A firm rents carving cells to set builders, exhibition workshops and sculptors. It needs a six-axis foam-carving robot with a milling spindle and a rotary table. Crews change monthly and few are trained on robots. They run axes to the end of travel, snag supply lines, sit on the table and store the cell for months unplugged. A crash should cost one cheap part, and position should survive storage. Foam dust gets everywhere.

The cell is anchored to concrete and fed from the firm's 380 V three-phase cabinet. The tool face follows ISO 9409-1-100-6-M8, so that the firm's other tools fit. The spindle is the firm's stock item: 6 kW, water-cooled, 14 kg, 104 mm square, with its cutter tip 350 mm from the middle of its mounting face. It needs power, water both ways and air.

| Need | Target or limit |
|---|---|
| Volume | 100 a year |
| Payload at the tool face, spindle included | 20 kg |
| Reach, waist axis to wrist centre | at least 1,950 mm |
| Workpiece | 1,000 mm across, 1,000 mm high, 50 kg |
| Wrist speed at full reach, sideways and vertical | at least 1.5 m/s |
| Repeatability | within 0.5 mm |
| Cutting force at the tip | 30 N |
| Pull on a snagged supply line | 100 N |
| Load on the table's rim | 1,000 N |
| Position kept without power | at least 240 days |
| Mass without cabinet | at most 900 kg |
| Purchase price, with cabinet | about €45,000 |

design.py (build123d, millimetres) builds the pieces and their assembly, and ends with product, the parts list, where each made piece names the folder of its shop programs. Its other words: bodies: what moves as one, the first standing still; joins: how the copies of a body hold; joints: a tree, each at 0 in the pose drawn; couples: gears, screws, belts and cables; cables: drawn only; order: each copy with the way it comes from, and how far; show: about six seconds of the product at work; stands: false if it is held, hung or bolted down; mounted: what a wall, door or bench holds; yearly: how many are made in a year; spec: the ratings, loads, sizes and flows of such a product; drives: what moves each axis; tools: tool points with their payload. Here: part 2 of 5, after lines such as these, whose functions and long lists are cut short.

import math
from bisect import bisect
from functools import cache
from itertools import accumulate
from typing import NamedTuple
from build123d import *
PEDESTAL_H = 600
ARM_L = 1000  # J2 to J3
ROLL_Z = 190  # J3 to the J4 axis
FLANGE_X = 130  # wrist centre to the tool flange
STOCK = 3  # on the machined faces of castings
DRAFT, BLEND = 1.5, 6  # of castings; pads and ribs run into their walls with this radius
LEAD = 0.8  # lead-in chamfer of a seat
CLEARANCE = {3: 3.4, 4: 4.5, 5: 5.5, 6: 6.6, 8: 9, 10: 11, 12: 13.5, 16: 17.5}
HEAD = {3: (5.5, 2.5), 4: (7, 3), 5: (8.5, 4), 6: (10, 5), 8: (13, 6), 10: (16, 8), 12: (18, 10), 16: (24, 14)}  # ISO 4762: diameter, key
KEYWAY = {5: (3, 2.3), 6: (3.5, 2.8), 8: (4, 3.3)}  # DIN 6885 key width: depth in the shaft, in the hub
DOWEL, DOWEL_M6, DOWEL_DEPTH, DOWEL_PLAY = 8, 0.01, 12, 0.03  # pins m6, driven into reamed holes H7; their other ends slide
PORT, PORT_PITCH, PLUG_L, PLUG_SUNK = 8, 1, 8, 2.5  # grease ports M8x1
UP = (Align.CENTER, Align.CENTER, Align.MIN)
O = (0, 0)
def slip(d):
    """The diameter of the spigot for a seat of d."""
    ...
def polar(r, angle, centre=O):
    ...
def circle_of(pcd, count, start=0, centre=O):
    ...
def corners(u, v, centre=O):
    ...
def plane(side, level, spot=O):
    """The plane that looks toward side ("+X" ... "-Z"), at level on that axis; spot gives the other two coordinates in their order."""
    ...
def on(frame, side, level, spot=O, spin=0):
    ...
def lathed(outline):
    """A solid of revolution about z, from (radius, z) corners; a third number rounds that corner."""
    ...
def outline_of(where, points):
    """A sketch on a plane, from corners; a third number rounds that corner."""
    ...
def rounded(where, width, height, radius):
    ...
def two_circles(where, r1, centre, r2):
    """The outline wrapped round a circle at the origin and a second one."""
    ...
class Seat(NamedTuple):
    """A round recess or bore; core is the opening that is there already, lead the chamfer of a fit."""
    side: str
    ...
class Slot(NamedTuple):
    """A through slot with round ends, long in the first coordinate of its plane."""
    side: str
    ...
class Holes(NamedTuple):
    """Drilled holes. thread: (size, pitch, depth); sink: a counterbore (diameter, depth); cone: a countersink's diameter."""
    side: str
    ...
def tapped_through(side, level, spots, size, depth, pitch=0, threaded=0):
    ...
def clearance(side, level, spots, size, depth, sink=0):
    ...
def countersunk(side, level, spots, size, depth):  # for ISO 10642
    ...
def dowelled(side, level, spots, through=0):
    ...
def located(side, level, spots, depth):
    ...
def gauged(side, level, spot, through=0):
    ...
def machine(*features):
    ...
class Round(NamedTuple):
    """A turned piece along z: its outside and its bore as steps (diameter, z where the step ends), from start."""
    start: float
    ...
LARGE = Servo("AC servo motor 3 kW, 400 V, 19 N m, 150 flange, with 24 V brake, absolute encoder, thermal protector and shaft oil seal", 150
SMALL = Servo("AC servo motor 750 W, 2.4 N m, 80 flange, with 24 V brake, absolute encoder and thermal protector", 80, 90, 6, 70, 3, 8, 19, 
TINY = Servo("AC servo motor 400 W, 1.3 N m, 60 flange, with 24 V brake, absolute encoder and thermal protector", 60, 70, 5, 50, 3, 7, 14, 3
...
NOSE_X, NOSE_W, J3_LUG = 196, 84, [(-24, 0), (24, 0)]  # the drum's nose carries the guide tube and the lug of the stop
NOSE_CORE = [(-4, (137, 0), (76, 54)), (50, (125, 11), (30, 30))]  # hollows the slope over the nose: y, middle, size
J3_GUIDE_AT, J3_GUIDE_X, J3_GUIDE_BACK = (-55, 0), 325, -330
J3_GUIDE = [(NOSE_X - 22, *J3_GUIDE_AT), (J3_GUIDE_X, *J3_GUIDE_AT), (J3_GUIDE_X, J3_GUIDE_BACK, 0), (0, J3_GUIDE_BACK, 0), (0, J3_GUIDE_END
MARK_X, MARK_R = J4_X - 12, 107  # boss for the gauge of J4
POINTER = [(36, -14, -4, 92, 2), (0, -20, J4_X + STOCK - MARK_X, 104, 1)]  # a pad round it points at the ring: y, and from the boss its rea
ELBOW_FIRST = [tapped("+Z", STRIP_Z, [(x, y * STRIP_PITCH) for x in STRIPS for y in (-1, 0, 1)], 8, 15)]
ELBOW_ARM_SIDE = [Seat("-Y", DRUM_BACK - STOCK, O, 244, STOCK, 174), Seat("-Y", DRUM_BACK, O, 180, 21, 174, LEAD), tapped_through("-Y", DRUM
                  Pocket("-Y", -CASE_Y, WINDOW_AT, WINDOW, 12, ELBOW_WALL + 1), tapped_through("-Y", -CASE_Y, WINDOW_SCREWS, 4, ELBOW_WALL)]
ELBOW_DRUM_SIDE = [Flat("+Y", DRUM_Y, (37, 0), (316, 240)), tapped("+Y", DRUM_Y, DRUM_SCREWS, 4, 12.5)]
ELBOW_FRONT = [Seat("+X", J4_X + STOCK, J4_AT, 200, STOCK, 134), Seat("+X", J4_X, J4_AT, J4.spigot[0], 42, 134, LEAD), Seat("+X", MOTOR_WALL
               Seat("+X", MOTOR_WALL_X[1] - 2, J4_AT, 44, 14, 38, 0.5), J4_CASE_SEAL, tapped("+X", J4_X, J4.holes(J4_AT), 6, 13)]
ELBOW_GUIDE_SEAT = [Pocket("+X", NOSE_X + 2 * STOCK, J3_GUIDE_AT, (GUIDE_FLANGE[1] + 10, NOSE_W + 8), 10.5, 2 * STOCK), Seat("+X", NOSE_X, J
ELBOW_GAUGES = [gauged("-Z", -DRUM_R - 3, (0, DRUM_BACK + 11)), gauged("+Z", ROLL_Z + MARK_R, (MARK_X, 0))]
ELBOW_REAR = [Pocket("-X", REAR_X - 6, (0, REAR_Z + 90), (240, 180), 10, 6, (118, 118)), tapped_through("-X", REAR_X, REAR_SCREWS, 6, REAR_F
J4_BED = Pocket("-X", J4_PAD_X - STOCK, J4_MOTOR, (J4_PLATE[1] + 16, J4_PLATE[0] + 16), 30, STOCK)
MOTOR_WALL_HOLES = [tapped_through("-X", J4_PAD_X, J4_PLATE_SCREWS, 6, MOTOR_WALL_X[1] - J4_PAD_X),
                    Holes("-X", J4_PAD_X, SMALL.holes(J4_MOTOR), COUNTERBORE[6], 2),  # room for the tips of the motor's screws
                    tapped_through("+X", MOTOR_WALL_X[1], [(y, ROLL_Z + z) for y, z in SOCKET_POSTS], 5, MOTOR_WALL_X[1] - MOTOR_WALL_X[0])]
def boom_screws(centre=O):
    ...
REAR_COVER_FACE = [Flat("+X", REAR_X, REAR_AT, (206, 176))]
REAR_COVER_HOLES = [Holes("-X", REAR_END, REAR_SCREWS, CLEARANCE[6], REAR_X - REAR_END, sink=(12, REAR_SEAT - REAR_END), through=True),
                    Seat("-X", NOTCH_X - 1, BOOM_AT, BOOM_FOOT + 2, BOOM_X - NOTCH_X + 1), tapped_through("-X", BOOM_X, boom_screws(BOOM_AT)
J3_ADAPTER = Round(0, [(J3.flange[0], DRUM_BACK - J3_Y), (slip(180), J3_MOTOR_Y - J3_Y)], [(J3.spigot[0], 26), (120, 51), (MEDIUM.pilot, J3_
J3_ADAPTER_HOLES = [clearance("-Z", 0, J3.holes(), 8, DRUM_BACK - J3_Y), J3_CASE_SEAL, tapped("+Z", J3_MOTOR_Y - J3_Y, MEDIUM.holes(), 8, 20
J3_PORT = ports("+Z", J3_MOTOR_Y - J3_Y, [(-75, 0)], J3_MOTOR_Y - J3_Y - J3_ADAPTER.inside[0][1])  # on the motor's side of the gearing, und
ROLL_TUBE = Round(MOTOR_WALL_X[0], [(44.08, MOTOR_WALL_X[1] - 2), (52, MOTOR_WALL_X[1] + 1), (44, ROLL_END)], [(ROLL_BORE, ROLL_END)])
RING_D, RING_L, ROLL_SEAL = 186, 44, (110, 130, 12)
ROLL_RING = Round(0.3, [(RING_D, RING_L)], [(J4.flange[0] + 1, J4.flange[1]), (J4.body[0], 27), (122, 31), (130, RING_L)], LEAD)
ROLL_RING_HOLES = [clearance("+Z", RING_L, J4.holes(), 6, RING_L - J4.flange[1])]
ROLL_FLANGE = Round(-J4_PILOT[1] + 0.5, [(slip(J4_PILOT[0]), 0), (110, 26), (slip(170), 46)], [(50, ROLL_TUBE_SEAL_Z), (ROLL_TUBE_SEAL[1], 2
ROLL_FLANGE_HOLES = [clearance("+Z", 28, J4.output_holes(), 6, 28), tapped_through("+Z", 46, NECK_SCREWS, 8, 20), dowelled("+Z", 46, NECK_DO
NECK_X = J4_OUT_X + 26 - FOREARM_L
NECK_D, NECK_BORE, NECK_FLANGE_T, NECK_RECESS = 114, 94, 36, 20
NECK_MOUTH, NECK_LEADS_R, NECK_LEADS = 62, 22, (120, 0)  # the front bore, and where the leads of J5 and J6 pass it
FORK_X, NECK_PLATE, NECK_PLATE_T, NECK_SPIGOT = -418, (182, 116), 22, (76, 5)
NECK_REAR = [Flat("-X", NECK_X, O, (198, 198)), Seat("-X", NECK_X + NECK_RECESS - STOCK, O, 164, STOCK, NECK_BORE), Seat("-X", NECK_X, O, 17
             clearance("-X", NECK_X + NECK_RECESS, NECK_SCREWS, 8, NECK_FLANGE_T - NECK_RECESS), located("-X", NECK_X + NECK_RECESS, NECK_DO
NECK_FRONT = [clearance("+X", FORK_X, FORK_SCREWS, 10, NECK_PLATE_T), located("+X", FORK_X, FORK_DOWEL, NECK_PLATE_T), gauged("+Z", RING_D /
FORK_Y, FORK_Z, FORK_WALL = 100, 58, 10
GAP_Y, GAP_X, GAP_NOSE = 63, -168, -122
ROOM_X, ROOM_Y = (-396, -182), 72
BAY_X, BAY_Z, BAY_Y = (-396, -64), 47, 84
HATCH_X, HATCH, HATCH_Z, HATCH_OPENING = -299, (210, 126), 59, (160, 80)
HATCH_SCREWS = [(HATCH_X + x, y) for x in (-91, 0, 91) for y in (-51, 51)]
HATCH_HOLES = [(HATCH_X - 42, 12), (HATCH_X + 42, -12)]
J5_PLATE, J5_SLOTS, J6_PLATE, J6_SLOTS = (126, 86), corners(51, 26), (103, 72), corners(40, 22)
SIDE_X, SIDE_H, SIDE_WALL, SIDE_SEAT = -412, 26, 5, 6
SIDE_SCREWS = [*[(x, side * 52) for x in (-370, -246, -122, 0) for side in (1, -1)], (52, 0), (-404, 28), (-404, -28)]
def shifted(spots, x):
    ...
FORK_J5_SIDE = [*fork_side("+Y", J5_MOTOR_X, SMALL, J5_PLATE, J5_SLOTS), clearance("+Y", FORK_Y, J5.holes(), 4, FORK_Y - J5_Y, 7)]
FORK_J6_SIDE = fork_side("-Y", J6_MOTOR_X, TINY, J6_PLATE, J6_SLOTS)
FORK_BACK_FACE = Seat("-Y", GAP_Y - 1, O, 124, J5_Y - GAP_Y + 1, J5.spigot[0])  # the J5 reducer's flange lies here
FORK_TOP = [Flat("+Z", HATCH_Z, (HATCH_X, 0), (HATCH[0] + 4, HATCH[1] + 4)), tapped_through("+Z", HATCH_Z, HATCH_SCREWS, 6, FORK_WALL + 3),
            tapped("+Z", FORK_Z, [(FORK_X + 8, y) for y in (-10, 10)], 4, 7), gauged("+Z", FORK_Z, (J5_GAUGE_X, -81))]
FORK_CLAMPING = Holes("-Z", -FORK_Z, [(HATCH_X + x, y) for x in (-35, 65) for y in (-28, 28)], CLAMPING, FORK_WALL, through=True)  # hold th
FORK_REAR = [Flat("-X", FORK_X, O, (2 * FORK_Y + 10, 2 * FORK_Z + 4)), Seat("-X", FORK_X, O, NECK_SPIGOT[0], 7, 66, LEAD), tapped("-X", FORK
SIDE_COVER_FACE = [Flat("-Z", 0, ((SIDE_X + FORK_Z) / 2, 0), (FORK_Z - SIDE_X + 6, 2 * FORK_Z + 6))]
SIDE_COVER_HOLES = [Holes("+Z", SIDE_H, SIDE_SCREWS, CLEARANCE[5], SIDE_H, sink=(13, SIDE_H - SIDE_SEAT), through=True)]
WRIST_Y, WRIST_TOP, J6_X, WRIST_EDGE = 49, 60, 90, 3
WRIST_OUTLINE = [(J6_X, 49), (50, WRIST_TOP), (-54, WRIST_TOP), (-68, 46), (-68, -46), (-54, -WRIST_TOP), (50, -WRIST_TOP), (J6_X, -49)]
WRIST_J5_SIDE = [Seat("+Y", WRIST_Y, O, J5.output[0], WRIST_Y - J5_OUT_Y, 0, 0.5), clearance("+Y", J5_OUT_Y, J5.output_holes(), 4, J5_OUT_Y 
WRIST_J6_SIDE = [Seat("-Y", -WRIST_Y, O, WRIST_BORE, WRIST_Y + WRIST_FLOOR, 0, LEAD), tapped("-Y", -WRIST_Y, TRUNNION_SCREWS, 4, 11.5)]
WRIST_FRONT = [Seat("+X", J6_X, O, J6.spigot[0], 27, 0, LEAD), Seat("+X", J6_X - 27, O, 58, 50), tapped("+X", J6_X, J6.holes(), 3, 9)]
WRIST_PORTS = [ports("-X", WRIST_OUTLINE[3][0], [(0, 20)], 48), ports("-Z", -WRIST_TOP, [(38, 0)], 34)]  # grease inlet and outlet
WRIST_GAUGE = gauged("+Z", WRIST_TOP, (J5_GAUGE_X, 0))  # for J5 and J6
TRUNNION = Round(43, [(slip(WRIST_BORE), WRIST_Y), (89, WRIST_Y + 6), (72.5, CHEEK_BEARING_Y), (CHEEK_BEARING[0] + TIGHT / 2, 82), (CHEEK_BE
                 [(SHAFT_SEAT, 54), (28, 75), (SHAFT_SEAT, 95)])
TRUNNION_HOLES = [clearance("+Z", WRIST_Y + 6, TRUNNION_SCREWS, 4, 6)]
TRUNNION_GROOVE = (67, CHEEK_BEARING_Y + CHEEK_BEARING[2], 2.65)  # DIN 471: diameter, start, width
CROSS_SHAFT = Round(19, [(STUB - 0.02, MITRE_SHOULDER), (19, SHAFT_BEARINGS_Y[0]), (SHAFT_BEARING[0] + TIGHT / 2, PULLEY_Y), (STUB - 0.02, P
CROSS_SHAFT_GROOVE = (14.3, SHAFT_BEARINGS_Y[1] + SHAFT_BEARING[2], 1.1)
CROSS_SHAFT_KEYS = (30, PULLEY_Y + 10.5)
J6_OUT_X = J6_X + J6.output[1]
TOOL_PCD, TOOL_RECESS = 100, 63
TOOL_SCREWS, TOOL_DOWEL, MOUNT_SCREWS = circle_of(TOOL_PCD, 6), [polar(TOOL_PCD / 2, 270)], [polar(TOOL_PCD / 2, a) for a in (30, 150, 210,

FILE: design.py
TOOL_FLANGE = Round(J6_OUT_X - 4 - FLANGE_X, [(76, -16), (125, 0)], [(J6.output[0], J6_OUT_X - FLANGE_X), (24, -6), (TOOL_RECESS, 0)])
TOOL_FLANGE_HOLES = [clearance("+Z", -6, J6.output_holes(), 4, FLANGE_X - J6_OUT_X - 6, 5), tapped_through("+Z", 0, TOOL_SCREWS, 8, 16), dowelled("+Z", 0, TOOL_DOWEL)]
TOOL_GAUGE = gauged("+Y", TOOL_FLANGE.outside[-1][0] / 2, (0, -8))

# ---------------------------------------------------------------- spindle (from the tool face)
DISC_T, MOUNT_T, MOUNT_BOSS = 14, 16, 40
SPINDLE_DISC = Round(-5, [(slip(TOOL_RECESS), 0), (144, DISC_T), (slip(MOUNT_BOSS), DISC_T + 5)], [(24, DISC_T + 5)])
SPARE_HOLES, MOUNT_DOWEL = corners(20, 60), [polar(62, 15)]
SPINDLE_DISC_HOLES = [clearance("+Z", DISC_T, TOOL_SCREWS, 8, DISC_T, 9), tapped_through("+Z", DISC_T, MOUNT_SCREWS + SPARE_HOLES, 8, DISC_T),
                      located("+Z", DISC_T, TOOL_DOWEL, DISC_T), dowelled("+Z", DISC_T, MOUNT_DOWEL, DISC_T)]
SPINDLE_L, SPINDLE_W = 222, 104
SPINDLE_X = DISC_T + MOUNT_T + SPINDLE_W / 2
SPINDLE_SCREWS, SPINDLE_DOWELS = corners(97, 36), [(-88, 0), (88, 0)]
DOWEL_SLOT = 10  # both pins stand in the spindle: one locates it in a round hole of the plate, the other clocks it in a slot of this length
# A stay behind the spindle's plug holds the end of the hanging conduit, which leaves it backward, away from the cutter's plane
STAY_T, STAY_SCREWS, STAY_EYE, GLAND_THREAD = 10, [(101, -15), (101, 15)], (312, -160), 36
STAY = [(88, 26, 6), (114, 26, 6), (124, -24, 16), (292, -24, 40), (322, -134, 20), (342, -142, 14), (342, -188, 24), (284, -188, 24), (284, -140, 14), (292, -128, 14), (270, -52, 20), (104, -52, 14), (104, -26, 3), (88, -26, 6)]
STAY_HOLES = [tapped_through("+Z", STAY_T, [STAY_EYE], GLAND_THREAD, STAY_T, 1.5)]
SPINDLE_LINES = [(13.5, (0, 6.2)), (8, (-8.7, -2.9)), (8, (8.7, -2.9)), (8, (0, -9.4))]  # power, water in, water out, air: diameter, place in the conduit
MOUNT_HOLES = [Seat("+Z", MOUNT_T, O, MOUNT_BOSS, MOUNT_T + 0.5, 0, 0.5), clearance("+Z", MOUNT_T, MOUNT_SCREWS, 8, MOUNT_T, 9), clearance("+Z", MOUNT_T, SPINDLE_SCREWS, 8, MOUNT_T),
               located("+Z", MOUNT_T, MOUNT_DOWEL, MOUNT_T), located("+Z", MOUNT_T, SPINDLE_DOWELS[:1], MOUNT_T),
               Slot("+Z", MOUNT_T, SPINDLE_DOWELS[1], DOWEL + DOWEL_PLAY, DOWEL_SLOT, MOUNT_T + 0.5), tapped_through("+Z", MOUNT_T, STAY_SCREWS, 8, MOUNT_T)]
NOSE, REAR_CAP = (98, 166), (102, 146)  # diameter, end
COLLET_Z, NUT, CUTTER = 206, (50, 196, 218), (12, 176, 350)  # ER32; diameter, start, end
SPINDLE_PLUG_AT, WATER_AT, AIR_AT = (24, -14), [(-32, -15), (-9, -34)], (-12, 40)  # the air passes through the housing to a nozzle on the nose

# ---------------------------------------------------------------- table
STAND_PLATE, STAND_TUBE, STAND_HEAD, STAND_Z = 640, (273, 8), (400, 19.5), 158  # the head is faced from plate of 20
STAND_ANCHORS = corners(280, 280)
TABLE_D, TABLE_T, TABLE_EDGE = 1100, 15, 1
TABLE_Z = STAND_Z + J7.output[1]
TABLE_SOCKET_AT, TABLE_CELL_AT = (190, 240), (190, 180)  # the cell backs up the table's encoder
# Each blank is tacked on a carrier board with hot melt at the bench, and cut off it afterwards.
# Two dowels, which are the table's datum, locate the board, and four star knobs under the rim draw it down.
CARRIER_T, CARRIER_DOWELS, CARRIER_KNOBS = 12, circle_of(1000, 2, 22.5), circle_of(1050, 4, 67.5)
CARRIER_Z = TABLE_Z + TABLE_T
TEE_M, TEE_H, TEE_FLANGE, TEE_T, TEE_BARREL, TEE_SUNK = 8, 11, 22, 1.5, 10, 2  # tee nut with a ribbed barrel
KNOB_D, KNOB_H, KNOB_HUB, KNOB_INSERT, KNOB_STUD = 40, 26, (14, 13), (9, 15), 25  # DIN 6336; diameter and length of hub and insert
SLAB_R, SLAB_AT = 625, (75, -215)  # the waste sheet under the block
SLAB_T, BLOCK, BLOCK_TURN = 50, (450, 410, 262), 14
TABLE_CLAMP_HOLES = circle_of(900, 8)  # for clamps, on other work
# The figure as roughed out: height over the socle, shift, half width, half depth
FIGURE = [(0, 0, 62, 58), (50, 0, 118, 80), (100, 0, 164, 100), (140, 0, 174, 100), (180, 0, 135, 84), (215, -8, 88, 68), (255, -14, 60, 58), (295, -26, 82, 88), (345, -34, 106, 108),
          (400, -36, 116, 118), (450, -38, 102, 104), (485, -40, 70, 72), (497, -40, 30, 32)]
SOCLE = [(0, 0), (114, 0), (114, 14, 6), (98, 30, 20), (76, 54, 12), (76, 74, 6), (86, 86, 6), (84, 98, 5), (66, 106), (66, 114), (0, 114)]


# ================================================================ sculpted sections
def section(x, half, z0, z1, n, mid):
    """The outline across x: widest at mid, and leaning in from there by twice the draft."""
    edges = []
    for high in (z1 - mid, z0 - mid):
        lean = math.tan(math.radians(2 * DRAFT)) * abs(high)
        turns = [k * math.pi / 400 for k in range(401)]
        rise = [abs(math.sin(t)) ** (2 / n) if 0 < k < 400 else 0 for k, t in enumerate(turns)]
        fine = [Vector(x, (half - lean * r) * math.copysign(abs(math.cos(t)) ** (2 / n), math.cos(t)), mid + high * r) for t, r in zip(turns, rise)]
        run = [0, *accumulate((b - a).length for a, b in zip(fine, fine[1:]))]
        spots = [(bisect(run, s := run[-1] * k / 20) - 1, s) for k in range(1, 20)]
        points = [fine[0], *(fine[i] + (fine[i + 1] - fine[i]) * ((s - run[i]) / (run[i + 1] - run[i])) for i, s in spots), fine[-1]]
        ways = [Vector(0, -lean, way * high).normalized() * (run[-1] / 20) for way in (1, -1)]
        edges.append(Edge.make_spline(points, ways, parameters=list(range(21)), scale=False))
    return Face(Wire(edges))


def clamping_lugs(holes):
    """Cast on at the parting, round those holes."""
    r = LUG_D / 2
    with Locations(*[plane(holes.side, holes.level, spot).offset(-LUG_HALF) for spot in holes.spots]):
        add(lathed([(0, -LUG_HALF), (r - 0.5, -LUG_HALF), (r, 0), (r - 0.5, LUG_HALF), (0, LUG_HALF)]))


# ================================================================ pedestal
def make_floor_plate():
    with BuildPart() as plate:
        with BuildSketch():
            RectangleRounded(*FLOOR_PLATE, 20)
            RectangleRounded(PEDESTAL[0] - 120, PEDESTAL[1] - 120, 40, mode=Mode.SUBTRACT)
            with Locations(*ANCHORS):
                Circle(ANCHOR_HOLE / 2, mode=Mode.SUBTRACT)
        extrude(amount=FLOOR_T)
        machine(FLOOR_CLAMPING)
    return plate.part


def make_pedestal_wall():
    """One of two channels, welded edge to edge."""
    with BuildPart() as wall:
        with BuildSketch():
            RectangleRounded(*PEDESTAL, PEDESTAL_BEND + PEDESTAL_WALL)
            RectangleRounded(PEDESTAL[0] - 2 * PEDESTAL_WALL, PEDESTAL[1] - 2 * PEDESTAL_WALL, PEDESTAL_BEND, mode=Mode.SUBTRACT)
            Rectangle(*PEDESTAL, align=(Align.CENTER, Align.MAX), mode=Mode.INTERSECT)
        extrude(amount=PEDESTAL_H - PEDESTAL_TOP - FLOOR_T)
    return wall.part


PEDESTAL_HOLES = [clearance("+Z", PEDESTAL_TOP, corners(140, 140), 6, PEDESTAL_TOP),  # hold the plate on the mill
                  tapped_through("+Z", PEDESTAL_TOP, FOOT_BOLTS, 16, PEDESTAL_TOP), dowelled("+Z", PEDESTAL_TOP, FOOT_DOWELS)]


def make_pedestal_top():
    with BuildPart() as top:
        with BuildSketch():
            RectangleRounded(*PEDESTAL, PEDESTAL_BEND + PEDESTAL_WALL)
            Circle(PEDESTAL_OPENING / 2, mode=Mode.SUBTRACT)
        extrude(amount=PEDESTAL_TOP)
        machine(*PEDESTAL_HOLES)
    return top.part


# ================================================================ base
def connector_box():
    """Drawn on past its face, where it is the print of the core."""
    with BuildPart() as box:
        extrude(rounded(plane("+Z", FOOT_RELIEF, (BOX_X + 30, 0)), 180, BOX_W, 8), BOX_H - FOOT_RELIEF, taper=DRAFT)
    return box.part


@cache
def base_outside():
    low, high, height = COLUMN
    with BuildPart() as box:
        add(connector_box())
        split(bisect_by=plane("+X", BOX_X))
    with BuildPart() as body:
        extrude(rounded(Plane.XY.offset(FOOT_RELIEF), FOOT, FOOT, 18), FOOT_T + 2 - FOOT_RELIEF, taper=DRAFT)
        for spot in corners((FOOT - FOOT_PAD) / 2, (FOOT - FOOT_PAD) / 2):
            extrude(rounded(plane("-Z", FOOT_RELIEF, spot), FOOT_PAD, FOOT_PAD, 18), FOOT_RELIEF + STOCK, taper=5)
        add(lathed([(0, 10), (low + 14, 10), (low + 14, FOOT_T + 2), (low, FOOT_T + 2, 9), (high, height + STOCK), (0, height + STOCK)]))
        with Locations(*[Rot(0, 0, turn) for turn in BOX_TURNS]):
            add(box.part)
        with Locations(*STOP_BOSSES):
            add(lathed([(0, BOX_H - 1), (STOP_BOSS_D / 2 + 1, BOX_H - 1), (STOP_BOSS_D / 2, STOP_BOSS_Z + STOCK), (0, STOP_BOSS_Z + STOCK)]))
    return body.part


@cache
def base_room():
    low, high, _ = COLUMN
    with BuildPart() as room:
        add(lathed([(0, -30), (low - COLUMN_WALL - 2, -30), (low - COLUMN_WALL, FOOT_RELIEF), (low - COLUMN_WALL, FOOT_T), (high - COLUMN_WALL + 2, DECK_Z, 12), (25, DECK_Z), (25, 258), (23, 285), (0, 285)]))
        for turn in BOX_TURNS:
            extrude(rounded(Plane(on(Rot(0, 0, turn), "+X", BOX_X - 5, (0, BOX_Z))), *BOX_WINDOW, 14), 120)
    return room.part


def make_base():
    with BuildPart() as base:
        add(base_outside())
        add(base_room(), mode=Mode.SUBTRACT)
        machine(BASE_CLAMPING, *BASE_UNDER, *BASE_TOP, *BASE_SIDE)
    return base.part


BOX_HOLES = [(u, v - BOX_Z) for u, v in BOX_SCREWS]
CONNECTOR_PLATE_HOLES = [*[tapped_through("+Z", PLATE_T, connector.holes(connector.at), 4, PLATE_T) for connector in CONNECTORS], tapped_through("+Z", PLATE_T, [BOND_STUD], 8, PLATE_T)]
BATTERY_COVER_HOLES = [tapped_through("+Z", PLATE_T, BOARD_HOLES, 3, PLATE_T)]


def make_connector_plate():
    with BuildPart() as plate:
        with BuildSketch():
            RectangleRounded(*PLATE, 6)
            with Locations(*BOX_HOLES, *GRIP_HOLES):
                Circle(CLEARANCE[6] / 2, mode=Mode.SUBTRACT)
            for connector in CONNECTORS:
                with Locations(connector.at):
                    Circle(connector.barrel / 2 + 0.25, mode=Mode.SUBTRACT)
        extrude(amount=PLATE_T)
        machine(*CONNECTOR_PLATE_HOLES)
    return plate.part


def make_battery_cover():
    with BuildPart() as plate:
        with BuildSketch():
            RectangleRounded(*PLATE, 6)
            with Locations(*BOX_HOLES):
                Circle(CLEARANCE[6] / 2, mode=Mode.SUBTRACT)
        extrude(amount=PLATE_T)
        machine(*BATTERY_COVER_HOLES)
    return plate.part


def make_connector_gasket():
    with BuildPart() as gasket:
        with BuildSketch():
            RectangleRounded(*PLATE, 6)
            RectangleRounded(*BOX_WINDOW, 14, mode=Mode.SUBTRACT)
            with Locations(*BOX_HOLES):
                Circle(SPACER_D / 2 + 0.1, mode=Mode.SUBTRACT)
        extrude(amount=GASKET_FREE)
    return gasket.part


def make_battery_board():
    with BuildPart() as board:
        with BuildSketch():
            Rectangle(*BOARD)
            with Locations(*BOARD_HOLES):
                Circle(BOARD_HOLE / 2, mode=Mode.SUBTRACT)
            with Locations(*CELL_PEGS):
                Circle(CELL_PEG / 2, mode=Mode.SUBTRACT)
        extrude(amount=BOARD_T)
    return board.part


def make_waist_tube():
    with BuildPart() as tube:
        add(BASE_TUBE.solid())
    return tube.part


# ================================================================ harness
def holed_plate(size, hole, screws, thickness):
    with BuildPart() as plate:
        with BuildSketch():
            RectangleRounded(*size, 8)
            Circle(hole / 2, mode=Mode.SUBTRACT)
            with Locations(*screws):
                Circle(CLEARANCE[6] / 2, mode=Mode.SUBTRACT)
        extrude(amount=thickness)
    return plate.part


def make_grip_plate():
    return holed_plate(GRIP, GROMMET, GRIP_HOLES, GRIP_T)


def make_guide_flange():
    return holed_plate(GUIDE_FLANGE, GUIDE_D + 0.2, corners(*GUIDE_SCREWS), GUIDE_FLANGE_T)


def bent_tube(points, d, wall, radius):
    with BuildPart() as tube:
        with BuildLine() as path:
            FilletPolyline(*points, radius=radius)
        with BuildSketch(Plane(points[0], z_dir=Vector(points[1]) - Vector(points[0]))):
            Circle(d / 2)
            Circle(d / 2 - wall, mode=Mode.SUBTRACT)
        sweep(path=path.wire())
    return tube.part


def make_shoulder_guide():
    return bent_tube(J2_GUIDE, GUIDE_D, GUIDE_WALL, GUIDE_BEND)


def make_elbow_guide():
    return bent_tube(J3_GUIDE, GUIDE_D, GUIDE_WALL, GUIDE_BEND)


def make_boom():
    return bent_tube(BOOM, BOOM_D, BOOM_WALL, BOOM_BEND)


def make_boom_foot():
    with BuildPart() as foot:
        with BuildSketch():
            Circle(BOOM_FOOT / 2)
            Circle(BOOM_D / 2 + 0.1, mode=Mode.SUBTRACT)
            with Locations(*boom_screws()):
                Circle(CLEARANCE[5] / 2, mode=Mode.SUBTRACT)
        extrude(amount=BOOM_FOOT_T)
    return foot.part


def make_socket_plate():
    with BuildPart() as plate:
        with BuildSketch():
            with Locations(SOCKET_PLATE_AT):
                RectangleRounded(*SOCKET_PLATE, 6)
            with Locations(*SOCKETS):
                Circle(SOCKET_BARREL / 2 + 0.25, mode=Mode.SUBTRACT)
            with Locations(*SOCKET_POSTS):
                Circle(CLEARANCE[5] / 2, mode=Mode.SUBTRACT)
        extrude(amount=COVER_T)
    return plate.part


def make_conduit_stay():
    with BuildPart() as stay:
        extrude(outline_of(Plane.XY, STAY), STAY_T, dir=(0, 0, 1))
        machine(clearance("+Z", STAY_T, STAY_SCREWS, 8, STAY_T), *STAY_HOLES)
    return stay.part


# ================================================================ gears
def involute(teeth, radius, backlash=BACKLASH, module=MODULE):
    """Half a tooth's angle at that radius, in degrees."""
    pitch, pressure = module * teeth / 2, math.radians(20)
    roll = math.acos(min(1, pitch * math.cos(pressure) / radius))
    return math.degrees((math.pi * module - 2 * backlash) / (4 * pitch) + math.tan(pressure) - pressure - math.tan(roll) + roll)


def tooth_gaps(teeth, z):
    """The gaps of a spur gear that has a tooth on +x."""
    pitch, half = MODULE * teeth / 2, 180 / teeth
    root, tip, base = pitch - 1.25 * MODULE, pitch + MODULE + 0.3, pitch * math.cos(math.radians(20))
    radii = [max(root, base) + (tip - max(root, base)) * k for k in (0, 0.12, 0.3, 0.55, 0.8, 1)]
    flank = [(r, half - involute(teeth, r)) for r in radii]
    with BuildSketch() as gap:
        with BuildLine():
            for side in (1, -1):
                Spline(*[polar(r, side * a) for r, a in flank])
                if base > root:
                    Line(polar(root, side * flank[0][1]), polar(base, side * flank[0][1]))
            ThreePointArc(polar(root, flank[0][1]), (root, 0), polar(root, -flank[0][1]))
            Line(polar(tip, flank[-1][1]), polar(tip, -flank[-1][1]))
        make_face()
    with BuildSketch(Plane.XY.offset(z)) as gaps:
        with PolarLocations(0, teeth, half):
            add(gap.sketch)
    return gaps.sketch


def hub_keyway(bore, width, z0, z1):
    with Locations((0, 0, z0)):
        Box(bore / 2 + KEYWAY[width][1], width, z1 - z0, align=(Align.MIN, Align.CENTER, Align.MIN), mode=Mode.SUBTRACT)


def shaft_keyway(d, key, z):
    with BuildSketch(plane("+X", d / 2 - KEYWAY[key[0]][0], (0, z))) as slot:
        SlotOverall(key[1], key[0], rotation=90)
    extrude(slot.sketch, key[0], mode=Mode.SUBTRACT)


def wheel(blank, teeth, holes):
    with BuildPart() as gear:
        add(blank.solid())
        extrude(tooth_gaps(teeth, blank.start), blank.outside[0][1] - blank.start, mode=Mode.SUBTRACT)
        machine(*holes)
    return gear.part


def pinion(blank, teeth, motor):
    (_, shoulder), (_, end) = blank.outside
    with BuildPart() as gear:
        add(blank.solid())
        extrude(tooth_gaps(teeth, shoulder), end - shoulder, mode=Mode.SUBTRACT)
        hub_keyway(motor.shaft, motor.key[0], blank.start, end)
    return gear.part


def make_waist_gear():
    return wheel(CENTRE_GEAR, J1_TEETH[1], CENTRE_GEAR_HOLES)


def make_waist_pinion():
    return pinion(WAIST_PINION, J1_TEETH[0], LARGE)


# ================================================================ turret
def turret_section(z, rear, front, x, y):
    inner = WEB_Y + WEB_T
    return outline_of(Plane.XY.offset(z), [(rear, WEB_Y, 12), (front, WEB_Y, 12), (front, HOUSING_CREASE - 2), (x, y, 9), (x - BUTTRESS_T, y, 6), ((front + x) / 2 - BUTTRESS_T - 8, inner, 8), (rear, inner, 12)])


@cache
def turret_outside():
    x, z = J2_AT
    with BuildPart() as body:
        add(lathed([(0, SKIRT_Z - STOCK), (SKIRT_R - 1, SKIRT_Z - STOCK), (SKIRT_R + 1, J1_Z, 4), (RIM_R - 0.6, J1_Z, 3), (RIM_R, PARTING_Z), (RIM_R - 0.8, RIM_Z, 5),
                    (DOME[0], RIM_Z + 2, 10), (DOME[1], DOME[2], 14), (0, DOME[2])]))
        for turn in (0, 180):  # lifting lugs
            lug = Plane(Location((0, 0, PARTING_Z), (0, 0, LUG_ANGLE + turn)) * Pos(LUG_R - 45, 0, 0))
            extrude(rounded(lug, 90, LUG_W, 14), LUG_T, taper=3)
        dog = rounded(Plane(Location((0, 0, PARTING_Z), (0, 0, 3)) * Pos(178, 0, 0)), 50, 100, 8)  # dog for the stop of J1
        extrude(dog, 10, taper=14)
        extrude(dog, -28, taper=3)
        extrude(rounded(plane("+Z", PARTING_Z, J1_MOTOR), J1_PAD, J1_PAD, 22), J1_MOTOR_Z + STOCK - PARTING_Z, taper=DRAFT)
        with Locations(plane("+Y", 0, J2_AT)):  # shoulder housing
            add(lathed([(0, J2_Y - STOCK), (HOUSING_R, J2_Y - STOCK), (HOUSING_R, HOUSING_CREASE, 8), HOUSING_CONE, (0, HOUSING_CONE[1])]))
        extrude(rounded(plane("+Y", -10, J2_AT), MOTOR_PAD, MOTOR_PAD, 22), J2_MOTOR_Y + STOCK + 10)
        fillet(body.edges(Select.NEW), BLEND)
        neck = [turret_section(*row) for row in TURRET_ROWS]
        loft(neck[:2])
        loft(neck[1:])
        with Locations(plane("+Y", WEB_Y, LOCK_AT)):
            add(lathed([(0, 0), (24, 0), (24, 44), (15, 60, 4), (0, 60)]))
        extrude(outline_of(plane("-Y", WEB_Y), J2_STOP.lug(1, J2_GUSSET)), WEB_T, dir=(0, 1, 0))
        for end in (1, -1):
            extrude(outline_of(plane("-Y", J2_STOP.y - J2_STOP.buffer[0] / 2 - 1), J2_STOP.lug(end, J2_LUG)), J2_STOP.buffer[0] + 10, dir=(0, 1, 0))
        extrude(rounded(plane("+Y", J2_GUIDE_Y - STOCK, J2_GUIDE_AT), GUIDE_FLANGE[0] + 4, GUIDE_FLANGE[1] + 4, 10), 26)
        with Locations(*GRIP_HOLES):
            add(lathed([(0, DOME[2] - 1), (GRIP_BOSS / 2 + 1, DOME[2] - 1), (GRIP_BOSS / 2, GRIP_Z), (0, GRIP_Z)]))
        eye = [(x - 22, z + 135), (x + 22, z + 135), (x + 14, EYE_TOP, 10), (x - 14, EYE_TOP, 10)]
        extrude(outline_of(plane("-Y", EYE_Y), eye), EYE_T)
        fillet(body.edges(Select.NEW), BLEND)
    return body.part

@cache
def waist_room():
    skirt, seat = SKIRT_BORE / 2 - STOCK, WAIST_CORE / 2
    with BuildPart() as room:
        add(lathed([(0, 215), (skirt - 2, 215), (skirt, SKIRT_Z - STOCK), (skirt, J1_Z - STOCK), (seat, J1_Z - STOCK), (seat, 346), (CHAMBER_R, 360), (CHAMBER_R, CHAMBER_Z, 8),
                    (28, CHAMBER_Z), (28, DOME[2]), (26, 440), (0, 440)]))
        with Locations(J1_MOTOR):
            add(lathed([(0, 340), (40, 340, 4), (62, 372, 10), (62, J1_MOTOR_Z + STOCK), (60, 445), (0, 445)]))
    return room.part


@cache
def shoulder_room():
    with BuildPart() as room:
        with Locations(plane("+Y", 0, J2_AT)):
            add(lathed([(0, J2_Y - 6), (CHAMBER_R, J2_Y - 6), (CHAMBER_R, HOUSING_CREASE - 6, 8), (62, 8, 8), (62, J2_MOTOR_Y + 6), (0, J2_MOTOR_Y + 6)]))
    return room.part


def dome_port(angle):
    return Rot(0, 0, angle) * plane("+X", DOME_PORT_R, (0, DOME_PORT_Z)).location


def make_turret():
    with BuildPart() as turret:
        add(turret_outside())
        add([waist_room(), shoulder_room()], mode=Mode.SUBTRACT)
        machine(*TURRET_FIRST, *TURRET_UNDER, *TURRET_TOP, *TURRET_ARM_SIDE, *TURRET_GUIDE_SEAT, *TURRET_MOTOR_SIDE, *TURRET_LAST, J2_STOP)
        with Locations(*[dome_port(angle) for angle in DOME_PORTS]):
            add(lathed([(0, 12), (22, 12), (PORT / 2, -6), (PORT / 2, -20), (3.5, -20), (3.5, -42), (0, -42)]), mode=Mode.SUBTRACT)
    return turret.part


BRACKET_HOLES = [(0, 10 - BRACKET_FOOT + y) for y in (0, LUG_PITCH)]
BRACKET_POST = [(side * x, z) for side in (1, -1) for x, z in [(BRACKET_W / 2, BRACKET_T + BRACKET_BEND), (BRACKET_W / 2, BRACKET_H - BRACKET_BAR[1]),
                                                               (BRACKET_BAR[0] / 2, BRACKET_H - BRACKET_BAR[1]), (BRACKET_BAR[0] / 2, BRACKET_H)][::side]]
BRACKET_TIES, TIE_HOLE = [(x, BRACKET_H - BRACKET_BAR[1] / 2) for x in (-26, 26)], 6


def make_cable_bracket():
    """Its foot lies on z = 0 and reaches toward -y; the post stands at y = 0."""
    outer = BRACKET_T + BRACKET_BEND
    with BuildPart() as bracket:
        foot = [(-BRACKET_FOOT, 0), (BRACKET_T, 0, outer), (BRACKET_T, outer + 1), (0, outer + 1), (0, BRACKET_T, BRACKET_BEND), (-BRACKET_FOOT, BRACKET_T)]
        extrude(outline_of(Plane.YZ, foot), BRACKET_W / 2, both=True)
        extrude(outline_of(Plane.XZ, BRACKET_POST), BRACKET_T, dir=(0, 1, 0))
        machine(clearance("+Z", BRACKET_T, BRACKET_HOLES, 6, BRACKET_T), Holes("-Y", 0, BRACKET_TIES, TIE_HOLE, BRACKET_T, through=True))
    return bracket.part


# ================================================================ upper arm
def arm_sections(wall):
    return [section(x, half - wall, back + wall, front - wall, ARM_FULLNESS, ARM_MID) for x, half, back, front in ARM_ROWS]


@cache
def arm_outside():
    with BuildPart() as body:
        loft(arm_sections(0))
        for hub in HUBS:
            top, back = hub.face + HUB_RIM + STOCK, hub.back - STOCK
            with Locations(hub.at):
                add(lathed([(0, back), (hub.r - 5, back), (hub.r - 1, back + 6, 6), (hub.r, ARM_MID), (hub.r - 2.2, top), (hub.relief / 2, top), (hub.relief / 2 - 1, hub.face - RELIEF_DEPTH, 3), (0, hub.face - RELIEF_DEPTH)]))
        loft([rounded(plane("+Z", z, (STRIKER_X + shift, 0)), length, width, width / 5) for z, shift, length, width in STRIKER_ROWS])
        loft([rounded(plane("+Z", z, (ARM_L - J3_STOP.r + shift, 0)), length, width, width / 5) for z, shift, length, width in J3_STRIKER_ROWS], ruled=True)
        clamping_lugs(ARM_CLAMPING)
        extrude(rounded(plane("+Z", ARM_PAD_Z - STOCK, (ARM_PAD_X, 0)), *ARM_PAD, 12), 22, taper=-5)
    return body.part


@cache
def arm_room():
    with BuildPart() as room:
        loft(arm_sections(ARM_WALL))
        with BuildSketch(Plane.XY.offset(-300)):
            for hub in HUBS:
                with Locations(hub.at):
                    Circle(hub.r - 8)
        extrude(amount=160, mode=Mode.SUBTRACT)
        extrude(rounded(plane("-Z", ARM_PAD_Z + 24, (ARM_PAD_X, 0)), *ARM_PAD, 12), 24, taper=-5, mode=Mode.SUBTRACT)  # rim for the cover's screws
        for hub in HUBS:
            r, wide = hub.opening / 2, hub.r - 13
            with Locations(hub.at):
                add(lathed([(0, hub.back - 35), (r - 2, hub.back - 35), (r, hub.back - STOCK), (r, hub.back + 16), (wide, hub.back + 26, 6), (wide, hub.floor - 2, 8), (0, hub.floor - 2)]))
            for angle in hub.feeds():
                rib = Location((*polar(r + FEED_RIB_BACK + FEED_RIB / 2, angle, hub.at), hub.back + 10), (0, 0, angle))
                extrude(rounded(Plane(rib), FEED_RIB, FEED_RIB, 8), hub.floor - hub.back - 10, mode=Mode.SUBTRACT)
            way = 1 if hub.at[0] == 0 else -1
            extrude(rounded(plane("+X", hub.at[0], (0, ARM_MID + 3)), 110, 56, 20), way * (hub.r + 10))
        extrude(rounded(plane("-Z", -266, (ARM_PAD_X, 0)), *ARM_WINDOW, 20), 59, taper=2)
        loft([rounded(plane("+Z", z, (STRIKER_X + shift, 0)), length, width, 0.4 * width) for z, shift, length, width in STRIKER_CORE])
    return room.part


def make_upper_arm():
    with BuildPart() as arm:
        add(arm_outside())
        add(arm_room(), mode=Mode.SUBTRACT)
        machine(ARM_CLAMPING, *ARM_PORTS, *STRIKER_TOP, *ARM_FRONT, *ARM_BACK, *ARM_GAUGES)
    return arm.part


def hub_cover(hub):
    with BuildPart() as cover:
        with BuildSketch():
            Circle(hub.opening / 2 + 17)
            with Locations(*shifted(hub.cover_holes(), -hub.at[0])):
                Circle(CLEARANCE[5] / 2, mode=Mode.SUBTRACT)
        extrude(amount=COVER_T)
    return cover.part


def make_shoulder_hub_cover():
    return hub_cover(HUBS[0])


def make_elbow_hub_cover():
    return hub_cover(HUBS[1])


def flat_cover(size, radius, holes, screw):
    with BuildPart() as cover:
        with BuildSketch():
            RectangleRounded(*size, radius)
            with Locations(*holes):
                Circle(CLEARANCE[screw] / 2, mode=Mode.SUBTRACT)
        extrude(amount=COVER_T)
    return cover.part


def make_arm_cover():
    return flat_cover(ARM_PAD, 12, shifted(ARM_COVER_HOLES, -ARM_PAD_X), 6)


# ================================================================ elbow
def drum(y, less):
    """The drum's outline at y, smaller all round by less; it tapers both ways from the parting at y = 0."""
    grown = (DRUM_Y - abs(y)) * math.tan(math.radians(1.2)) - less
    return two_circles(plane("-Y", y), DRUM_R + grown, BULGE_AT, BULGE_R + grown)


def case_section(x, less=0):
    """The box across x: crowned by the draft, with its long top edges rounded."""
    y, crown = CASE_Y - less, (CASE_Y - less) * math.tan(math.radians(1.2))
    low, high = CASE_Z[0] + less, CASE_Z[1] - less
    return outline_of(plane("+X", x), [(0, low), (y, low + crown, 8), (y, high - crown, CASE_EDGE - less), (0, high), (-y, high - crown, CASE_EDGE - less), (-y, low + crown, 8)])


@cache
def elbow_outside():
    (rear, front), crown = CASE_X, 110 * math.tan(math.radians(1.2))
    with BuildPart() as case:
        extrude(case_section(rear), front - rear, dir=(1, 0, 0))
        extrude(outline_of(Plane.XY, [(rear, 0), (front, 0), (front - crown, 110), (rear + crown, 110)]), 400, dir=(0, 0, 1), mode=Mode.INTERSECT)
        fillet([edge for edge in case.faces().sort_by(Axis.X)[-1].edges() if edge.center().Y > 1], CASE_BLEND)
        mirror(about=Plane.XZ)
    with BuildPart() as collar:  # it flares from the roll ring into the sides of the box
        with Locations(plane("+X", 0, J4_AT)):
            add(lathed([(0, 250), (88, 250), (106, front - 8), (95, J4_X + STOCK), (0, J4_X + STOCK)]))
        Box(700, 2 * CASE_Y, 700, mode=Mode.INTERSECT)
    with BuildPart() as strip:
        for way in (1, -1):
            with BuildSketch(plane("-Y", 0, (0, STRIP_Z - 15))):
                Trapezoid(STRIP[0] + 6, 30, 84)
            extrude(amount=way * STRIP[1] / 2, taper=1.2)
        extrude(rounded(Plane.XY.offset(300), STRIP[0] + 8, STRIP[1] - 1, 16), 100, mode=Mode.INTERSECT)
    with BuildPart() as body:
        loft([drum(y, 0) for y in (DRUM_BACK - STOCK, 0, DRUM_Y + STOCK)], ruled=True)
        add(case.part)
        fillet(body.edges(Select.NEW), BLEND)
        with Locations(*[(x, 0, 0) for x in STRIPS]):
            add(strip.part)
        fillet(body.edges(Select.NEW), BLEND)
        add(collar.part)
        loft([outline_of(plane("-Y", side * y, (MARK_X, ROLL_Z)), [(back, 60), (tip, 60), (tip, top), (back, top + rise)]) for side, (y, back, tip, top, rise) in zip((-1, 0, 1), [*POINTER, POINTER[0]])], ruled=True)
        with Locations((MARK_X, 0, ROLL_Z + MARK_R)):
            add(lathed([(0, -22), (13, -22), (12, -1, 4), (0, 0)]))
        nose = NOSE_X + 2 * STOCK
        sole = rounded(plane("-Y", 0, (nose - 50, 0)), 100, NOSE_W + 4, 8)
        extrude(sole, STOCK - DRUM_BACK, taper=1.2)
        loft([sole, rounded(plane("-Y", 60, (nose - 75, 10)), 40, 40, 8)])
        root, height = J3_STOP.y + 28, 50
        lug = [(out, behind - 28 * math.tan(math.radians(J3_STOP.draft))) for out, behind in J3_LUG]
        extrude(outline_of(plane("-Y", root), J3_STOP.lug(1, lug) + J3_STOP.lug(-1, lug)[::-1]), height, dir=(0, -1, 0), taper=J3_STOP.draft)
    return body.part


@cache
def elbow_room():
    wall = ELBOW_WALL
    with BuildPart() as room:
        loft([drum(y, less) for y, less in ((DRUM_BACK + 20, wall), (0, wall), (DRUM_Y - 28, wall), (DRUM_Y - 18, 16), (DRUM_Y + STOCK, 16), (DRUM_Y + 35, 18))], ruled=True)
        with Locations(plane("-Y", -80)):
            add(lathed([(0, 0), (87, 0), (87, 28), (85, 60), (0, 60)]))
        extrude(case_section(REAR_X + REAR_FLANGE, wall), MOTOR_WALL_X[0] - REAR_X - REAR_FLANGE, dir=(1, 0, 0))
        extrude(case_section(MOTOR_WALL_X[1], wall), 34, dir=(1, 0, 0))  # belt chamber
        extrude(rounded(plane("+Z", 60, (105, 0)), 118, 168, 10), 70)  # way from the drum into the box
        extrude(rounded(plane("-X", J3_GUIDE[0][0] + 2, (J3_GUIDE_AT[0] + 17, 0)), 94, 56, 12), 78)  # behind the guide tube
        loft([rounded(plane("-Y", y, spot), *size, 12) for y, spot, size in NOSE_CORE])
        extrude(rounded(plane("-X", MOTOR_WALL_X[0] + 1, J4_MOTOR), *J4_PLATE[::-1], 12), MOTOR_WALL_X[0] + 1 - J4_PAD_X + STOCK, mode=Mode.SUBTRACT)  # pad for the motor plate
        extrude(rounded(plane("+X", 10, REAR_AT), *REAR_OPENING, 14), 40)
        for spot, d, x0, x1 in ((J4_AT, 134, 250, J4_X + 14), (J4_AT, 38, 200, 230), (J4_MOTOR, J4_PULLEY_HOLE, 200, 230)):
            with Locations(plane("+X", x0, spot)):
                Cylinder(d / 2, x1 - x0, align=UP)
    return room.part


def make_elbow_housing():
    with BuildPart() as elbow:
        add(elbow_outside())
        add(elbow_room(), mode=Mode.SUBTRACT)
        machine(*ELBOW_FIRST, *ELBOW_ARM_SIDE, *ELBOW_DRUM_SIDE, *ELBOW_FRONT, *ELBOW_GUIDE_SEAT, *ELBOW_REAR, J4_BED, *MOTOR_WALL_HOLES, *ELBOW_GAUGES, J3_STOP)
    return elbow.part


def make_window_cover():
    return flat_cover(WINDOW_COVER, 8, [(x - WINDOW_AT[0], z - WINDOW_AT[1]) for x, z in WINDOW_SCREWS], 4)


DRUM_COVER_HOLES = [countersunk("-Z", 0, DRUM_SCREWS, 4, DRUM_COVER_T)]


def make_drum_cover():
    """Its outer face is z = 0."""
    with BuildPart() as cover:
        extrude(two_circles(Plane.XY, DRUM_R, BULGE_AT, BULGE_R), DRUM_COVER_T)
        machine(*DRUM_COVER_HOLES)
    return cover.part


def rear_section(x, less=0):
    k = (REAR_X - x) / (REAR_X - REAR_END)
    y, low, high = CASE_Y - 0.5 - 8 * k - less, REAR_Z + 1 + 44 * k + less, CASE_Z[1] - 1.5 - 17 * k - less
    return outline_of(plane("+X", x), [(y, low, 16 - less / 2), (y, high, CASE_EDGE - less), (-y, high, CASE_EDGE - less), (-y, low, 16 - less / 2)])


def boom_notch(more):
    with BuildPart() as notch:
        extrude(rounded(plane("-X", NOTCH_X + more, (0, BOOM_AT[1] + 40)), 58 + 2 * more, 138 + 2 * more, 28 + more), 60, taper=-8)
    return notch.part


@cache
def rear_cover_outside():
    with BuildPart() as cover:
        loft([rear_section(x) for x in (REAR_X + STOCK, REAR_END)])
        fillet(cover.faces().sort_by(Axis.X)[0].edges(), 13)
        add(boom_notch(0), mode=Mode.SUBTRACT)
    return cover.part


@cache
def rear_cover_room():
    with BuildPart() as room:
        loft([rear_section(x, REAR_WALL + 1) for x in (REAR_X + STOCK, REAR_END + REAR_WALL)])
        fillet(room.faces().sort_by(Axis.X)[0].edges(), 7)
        add(boom_notch(10), mode=Mode.SUBTRACT)
        for spot in corners(REAR_SCREWS[0][0] + 20, REAR_SCREWS[0][1] - REAR_AT[1] + 20, REAR_AT):  # screw bosses
            extrude(rounded(plane("-X", REAR_X + STOCK, spot), 60, 60, 10), 72, taper=-2, mode=Mode.SUBTRACT)
    return room.part


def make_rear_cover():
    with BuildPart() as cover:
        add(rear_cover_outside())
        add(rear_cover_room(), mode=Mode.SUBTRACT)
        machine(*REAR_COVER_FACE, *REAR_COVER_HOLES)
    return cover.part


def turned(blank, features=(), groove=()):
    with BuildPart() as piece:
        add(blank.solid())
        if groove:
            d, z, width = groove
            add(lathed([(d / 2, z), (d / 2 + 3, z), (d / 2 + 3, z + width), (d / 2, z + width)]), mode=Mode.SUBTRACT)
        machine(*features)
    return piece.part


def make_stop_buffer():
    return lathed(J2_STOP.cup())


def make_elbow_buffer():
    return lathed(J3_STOP.cup())


def make_elbow_motor_adapter():
    return turned(J3_ADAPTER, [*J3_ADAPTER_HOLES, J3_PORT])


def make_roll_tube():
    return turned(ROLL_TUBE)


def make_roll_ring():
    return turned(ROLL_RING, ROLL_RING_HOLES)


def make_roll_flange():
    return turned(ROLL_FLANGE, ROLL_FLANGE_HOLES)


# ================================================================ forearm
def neck_body(stock):
    """The neck, with that much stock on the faces that are machined; there the stock also gives the draft."""
    r, a, b = NECK_D / 2, NECK_X + NECK_FLANGE_T, FORK_X - NECK_PLATE_T
    y, z = NECK_PLATE[0] / 2, NECK_PLATE[1] / 2
    lean = z * math.tan(math.radians(DRAFT))
    plate = [(y, 0), (y - lean, z, 12), (lean - y, z, 12), (-y, 0), (lean - y, -z, 12), (y - lean, -z, 12)]
    with BuildPart() as body:
        with Locations(plane("+X", 0)):
            add(lathed([(0, NECK_X - stock), (RING_D / 2 + stock, NECK_X - stock), (RING_D / 2 + stock, a + 2 * stock), (0, a + 2 * stock)]))
        extrude(outline_of(plane("+X", b - 2 * stock), plate), NECK_PLATE_T + 4 * stock, dir=(1, 0, 0))
        if stock:
            for x, way in ((a, 1), (b, -1), (FORK_X, 1)):
                wedge = [(x + way * 1.5 * stock, 0), (x + way * 0.75 * stock, 100), (x + way * 9, 100), (x + way * 9, -100), (x + way * 0.75 * stock, -100)]
                extrude(outline_of(Plane.XZ, wedge), 100, both=True, mode=Mode.SUBTRACT)
        with Locations(plane("+X", 0)):
            add(lathed([(0, a - 4), (r, a - 4), (r, b + 4), (0, b + 4)]))
        with Locations(plane("+X", FORK_X)):
            d, h = NECK_SPIGOT
            add(Round(-2, [(slip(d) + 2 * stock, h + stock)], edge=LEAD).solid())
    return body.part


@cache
def neck_room():
    a, b = NECK_X + NECK_RECESS - STOCK, FORK_X - NECK_PLATE_T
    with BuildPart() as room:
        with Locations(plane("+X", 0)):
            add(lathed([(0, NECK_X - 10), (82, NECK_X - 10), (82, a), (NECK_BORE / 2, a), (NECK_BORE / 2, b - 6, 10), (NECK_MOUTH / 2, b + 14, 10), (NECK_MOUTH / 2, FORK_X + 15), (0, FORK_X + 15)]))
    return room.part


def make_neck():
    with BuildPart() as neck:
        add(neck_body(0))
        add(neck_room(), mode=Mode.SUBTRACT)
        machine(*NECK_REAR, *NECK_FRONT)
    return neck.part


def gap_section(z, y, x):
    return outline_of(Plane.XY.offset(z), [(80, -y), (80, y), (x, y, 26), (x, -y, 26)])


@cache
def fork_outside():
    with BuildPart() as body:
        with BuildSketch(Plane.XZ):
            Circle(FORK_Z)
            Rectangle(STOCK - FORK_X, 2 * FORK_Z, align=(Align.MAX, Align.CENTER))
        extrude(amount=FORK_Y + STOCK, both=True)
        rows = [(FORK_Z + 1, GAP_Y + 7, GAP_X - 6), (FORK_Z - 5, GAP_Y + 1.5, GAP_X + 2)]
        loft([*[gap_section(-z, y, x) for z, y, x in rows], gap_section(0, GAP_Y, GAP_NOSE), *[gap_section(z, y, x) for z, y, x in rows[::-1]]], ruled=True, mode=Mode.SUBTRACT)
        extrude(rounded(plane("-Z", HATCH_Z + STOCK, (HATCH_X, 0)), *HATCH, 6), 6, taper=-8)
        extrude(rounded(plane("-Z", FORK_Z + 0.9, (-185, 0)), 14, 52, 4), 3, taper=-20)  # pad
    return body.part


@cache
def fork_room():
    with BuildPart() as room:
        with Locations((sum(ROOM_X) / 2, 0, 0)):
            Box(ROOM_X[1] - ROOM_X[0], 2 * ROOM_Y, 2 * (FORK_Z - FORK_WALL))
        fillet(room.edges(), 4)
        nose = [(ROOM_X[1] - 6, -42), (GAP_NOSE - 1.2 * FORK_WALL, 0, 14), (ROOM_X[1] - 6, 42)]
        extrude(outline_of(Plane.XZ, nose), GAP_Y - 10, both=True)
        extrude(rounded(plane("+Z", 40, (HATCH_X, 0)), *HATCH_OPENING, 16), 50, taper=2)
        with Locations(plane("-X", ROOM_X[0] + 5)):
            Cylinder(33, 40, align=UP)
        for side, sign in (("+Y", 1), ("-Y", -1)):
            extrude(rounded(plane(side, sign * (BAY_Y + 2), (sum(BAY_X) / 2, 0)), BAY_X[1] - BAY_X[0], 2 * BAY_Z, 8), 22)
            extrude(rounded(plane(side, sign * 76, (-114, 0)), 92, 2 * BAY_Z - 6, 10), 12)
        with Locations(plane("+Y", 0)):
            Cylinder(42, 2 * FORK_Y + 16)
    return room.part


def make_fork():
    with BuildPart() as fork:
        add(fork_outside())
        add(fork_room(), mode=Mode.SUBTRACT)
        machine(FORK_CLAMPING, *FORK_J5_SIDE, FORK_BACK_FACE, *FORK_J6_SIDE, *FORK_TOP, *FORK_REAR)
    return fork.part


HATCH_T = 4
HATCH_TAPPED = [tapped_through("+Z", HATCH_T, shifted(HATCH_HOLES, -HATCH_X), 8, HATCH_T)]


def make_hatch():
    with BuildPart() as hatch:
        with BuildSketch():
            RectangleRounded(*HATCH, 6)
            with Locations(*shifted(HATCH_SCREWS, -HATCH_X)):
                Circle(CLEARANCE[6] / 2, mode=Mode.SUBTRACT)
        extrude(amount=HATCH_T)
        machine(*HATCH_TAPPED)
    return hatch.part


def side_section(z, less=0):
    k = z / SIDE_H
    r, rear = FORK_Z - 2 * k - less, SIDE_X + 24 * k + 1.4 * less
    with BuildSketch(Plane.XY.offset(z)) as shape:
        Circle(r)
        Rectangle(-rear, 2 * r, align=(Align.MAX, Align.CENTER))
        fillet(shape.vertices().group_by(Axis.X)[0], 22 - less)
    return shape.sketch


@cache
def side_cover_outside():
    with BuildPart() as cover:
        loft([side_section(z) for z in (-STOCK, SIDE_H)])
        fillet(cover.faces().sort_by(Axis.Z)[-1].edges(), 11)
    return cover.part


@cache
def side_cover_room():
    with BuildPart() as room:
        loft([side_section(z, SIDE_WALL) for z in (-STOCK, SIDE_H - SIDE_WALL)])
        fillet(room.faces().sort_by(Axis.Z)[-1].edges(), 6)
        with Locations(*[(x, y, -STOCK) for x, y in SIDE_SCREWS]):
            Cone(10.5, 12, 30, align=UP, mode=Mode.SUBTRACT)
    return room.part


def make_side_cover():
    with BuildPart() as cover:
        add(side_cover_outside())
        add(side_cover_room(), mode=Mode.SUBTRACT)
        machine(*SIDE_COVER_FACE, *SIDE_COVER_HOLES)
    return cover.part


def motor_plate_holes(motor):
    return [tapped_through("+Z", MOTOR_PLATE_T, motor.holes(), motor.screw, MOTOR_PLATE_T)]


def motor_plate(size, slots, motor):
    with BuildPart() as plate:
        with BuildSketch():
            RectangleRounded(*size, 6)
            Circle(motor.pilot / 2 + 0.15, mode=Mode.SUBTRACT)
            with Locations(*slots):  # the belt is tightened along these
                SlotCenterToCenter(4, CLEARANCE[6], mode=Mode.SUBTRACT)
        extrude(amount=MOTOR_PLATE_T)
        machine(*motor_plate_holes(motor))
    return plate.part


def make_roll_motor_plate():
    return motor_plate(J4_PLATE, J4_SLOTS, SMALL)


def make_pitch_motor_plate():
    return motor_plate(J5_PLATE, J5_SLOTS, SMALL)


def make_flange_motor_plate():
    return motor_plate(J6_PLATE, J6_SLOTS, TINY)


# ================================================================ wrist and spindle mount
WRIST_CORNER = 8


def make_wrist_body():
    with BuildPart() as body:
        extrude(outline_of(Plane.XZ, [(*p, WRIST_CORNER) if p[0] < J6_X else p for p in WRIST_OUTLINE]), WRIST_Y, both=True)
        chamfer([edge for face in body.faces().filter_by(Axis.Y) for edge in face.edges()], WRIST_EDGE)
        machine(*WRIST_J5_SIDE, *WRIST_J6_SIDE, *WRIST_FRONT, *WRIST_PORTS, WRIST_GAUGE)
    return body.part

def make_trunnion():
    return turned(TRUNNION, TRUNNION_HOLES, TRUNNION_GROOVE)


def make_cross_shaft():
    with BuildPart() as shaft:
        add(turned(CROSS_SHAFT, groove=CROSS_SHAFT_GROOVE))
        for z in CROSS_SHAFT_KEYS:
            shaft_keyway(STUB, STUB_KEY, z)
    return shaft.part


def make_tool_flange():
    return turned(TOOL_FLANGE, [*TOOL_FLANGE_HOLES, TOOL_GAUGE])


def make_spindle_disc():
    return turned(SPINDLE_DISC, SPINDLE_DISC_HOLES)


def make_spindle_plate():
    with BuildPart() as plate:
        extrude(rounded(Plane.XY, SPINDLE_L, SPINDLE_W, 3), MOUNT_T)
        machine(*MOUNT_HOLES)
    return plate.part


# ================================================================ table
TABLE_SOCKET_SCREWS = [(u + x, v) for u, v in (TABLE_SOCKET_AT, TABLE_CELL_AT) for x in (-48, 48)]  # they hold the cell's box too
STAND_FOOT_HOLES = [clearance("+Z", FLOOR_T, circle_of(228, 4, 45), 6, FLOOR_T),  # inside the tube; hold the plate while its edges are broken
                    tapped_through("+Z", FLOOR_T, TABLE_SOCKET_SCREWS, 6, FLOOR_T)]
STAND_HEAD_HOLES = [clearance("+Z", STAND_HEAD[1], corners(60, 90), 6, STAND_HEAD[1]),  # hold the plate on the mill
                    tapped_through("+Z", STAND_HEAD[1], J7.holes(), 12, STAND_HEAD[1])]
TABLE_HOLES = [countersunk("+Z", TABLE_T, J7.output_holes(), 10, TABLE_T), dowelled("+Z", TABLE_T, CARRIER_DOWELS), tapped_through("+Z", TABLE_T, TABLE_CLAMP_HOLES, 12, TABLE_T),
               clearance("+Z", TABLE_T, CARRIER_KNOBS, TEE_M, TABLE_T)]
CARRIER_HOLES = [Holes("+Z", CARRIER_T, CARRIER_DOWELS, DOWEL + 0.3, CARRIER_T, through=True), Holes("+Z", CARRIER_T, CARRIER_KNOBS, TEE_BARREL, CARRIER_T, sink=(TEE_FLANGE + 1, TEE_SUNK), through=True)]


def make_stand_foot():
    with BuildPart() as plate:
        with BuildSketch():
            RectangleRounded(STAND_PLATE, STAND_PLATE, 20)
            Circle(100, mode=Mode.SUBTRACT)
            with Locations(*STAND_ANCHORS):
                Circle(ANCHOR_HOLE / 2, mode=Mode.SUBTRACT)
        extrude(amount=FLOOR_T)
        machine(*STAND_FOOT_HOLES)
    return plate.part


def make_stand_tube():
    with BuildPart() as tube:
        with BuildSketch():
            Circle(STAND_TUBE[0] / 2)
            Circle(STAND_TUBE[0] / 2 - STAND_TUBE[1], mode=Mode.SUBTRACT)
        extrude(amount=STAND_Z - STAND_HEAD[1] - FLOOR_T)
    return tube.part


def make_stand_head():
    with BuildPart() as plate:
        with BuildSketch():
            Circle(STAND_HEAD[0] / 2)
            Circle(J7.spigot[0] / 2 + 0.2, mode=Mode.SUBTRACT)
        extrude(amount=STAND_HEAD[1])
        machine(*STAND_HEAD_HOLES)
    return plate.part


def table_disc():
    with BuildPart() as disc:
        with BuildSketch():
            Circle(TABLE_D / 2)
            Circle(J7_BOSS[0] / 2 + 0.2, mode=Mode.SUBTRACT)
        extrude(amount=TABLE_T)
    return disc.part


def make_table_top():
    with BuildPart() as top:
        add(table_disc())
        chamfer(top.edges().filter_by(GeomType.CIRCLE), TABLE_EDGE)
        machine(*TABLE_HOLES)
    return top.part


def make_carrier_board():
    with BuildPart() as board:
        with BuildSketch():
            Circle(TABLE_D / 2)
        extrude(amount=CARRIER_T)
        machine(*CARRIER_HOLES)
    return board.part


def make_foam_blank():
    with BuildPart() as foam:
        with BuildSketch():
            with Locations(SLAB_AT):
                Circle(SLAB_R)
            Polygon((-700, -900), (632, -900), (632, 145), (240, 398), (-700, 700), align=None, mode=Mode.INTERSECT)
        extrude(amount=SLAB_T)
        with Locations(Location((0, 0, SLAB_T), (0, 0, BLOCK_TURN))):
            Box(*BLOCK, align=UP)
        with Locations((0, 0, SLAB_T + BLOCK[2] - 1)):
            add(lathed(SOCLE))
        for z, shift, width, depth in FIGURE:
            with BuildSketch(Plane(Location((shift, 0, SLAB_T + BLOCK[2] + 106 + z), (0, 0, BLOCK_TURN)))):
                with BuildLine():
                    Spline(*[(width * math.cos(k * math.pi / 6), depth * math.sin(k * math.pi / 6)) for k in range(12)], periodic=True)
                make_face()
        loft()
    return foam.part


# ================================================================ bought: motors
def motor_section(motor, z):
    """The square frame, with a channel at each corner for the screw's key."""
    side, free = motor.frame, HEAD[motor.screw][0] / 2 + 1.5
    inner = motor.holes()[0][0] - free
    with BuildSketch(Plane.XY.offset(z)) as shape:
        Rectangle(side, side)
        with Locations(*corners(inner + side / 4, inner + side / 4)):
            RectangleRounded(side / 2, side / 2, free, mode=Mode.SUBTRACT)
    return shape.sketch
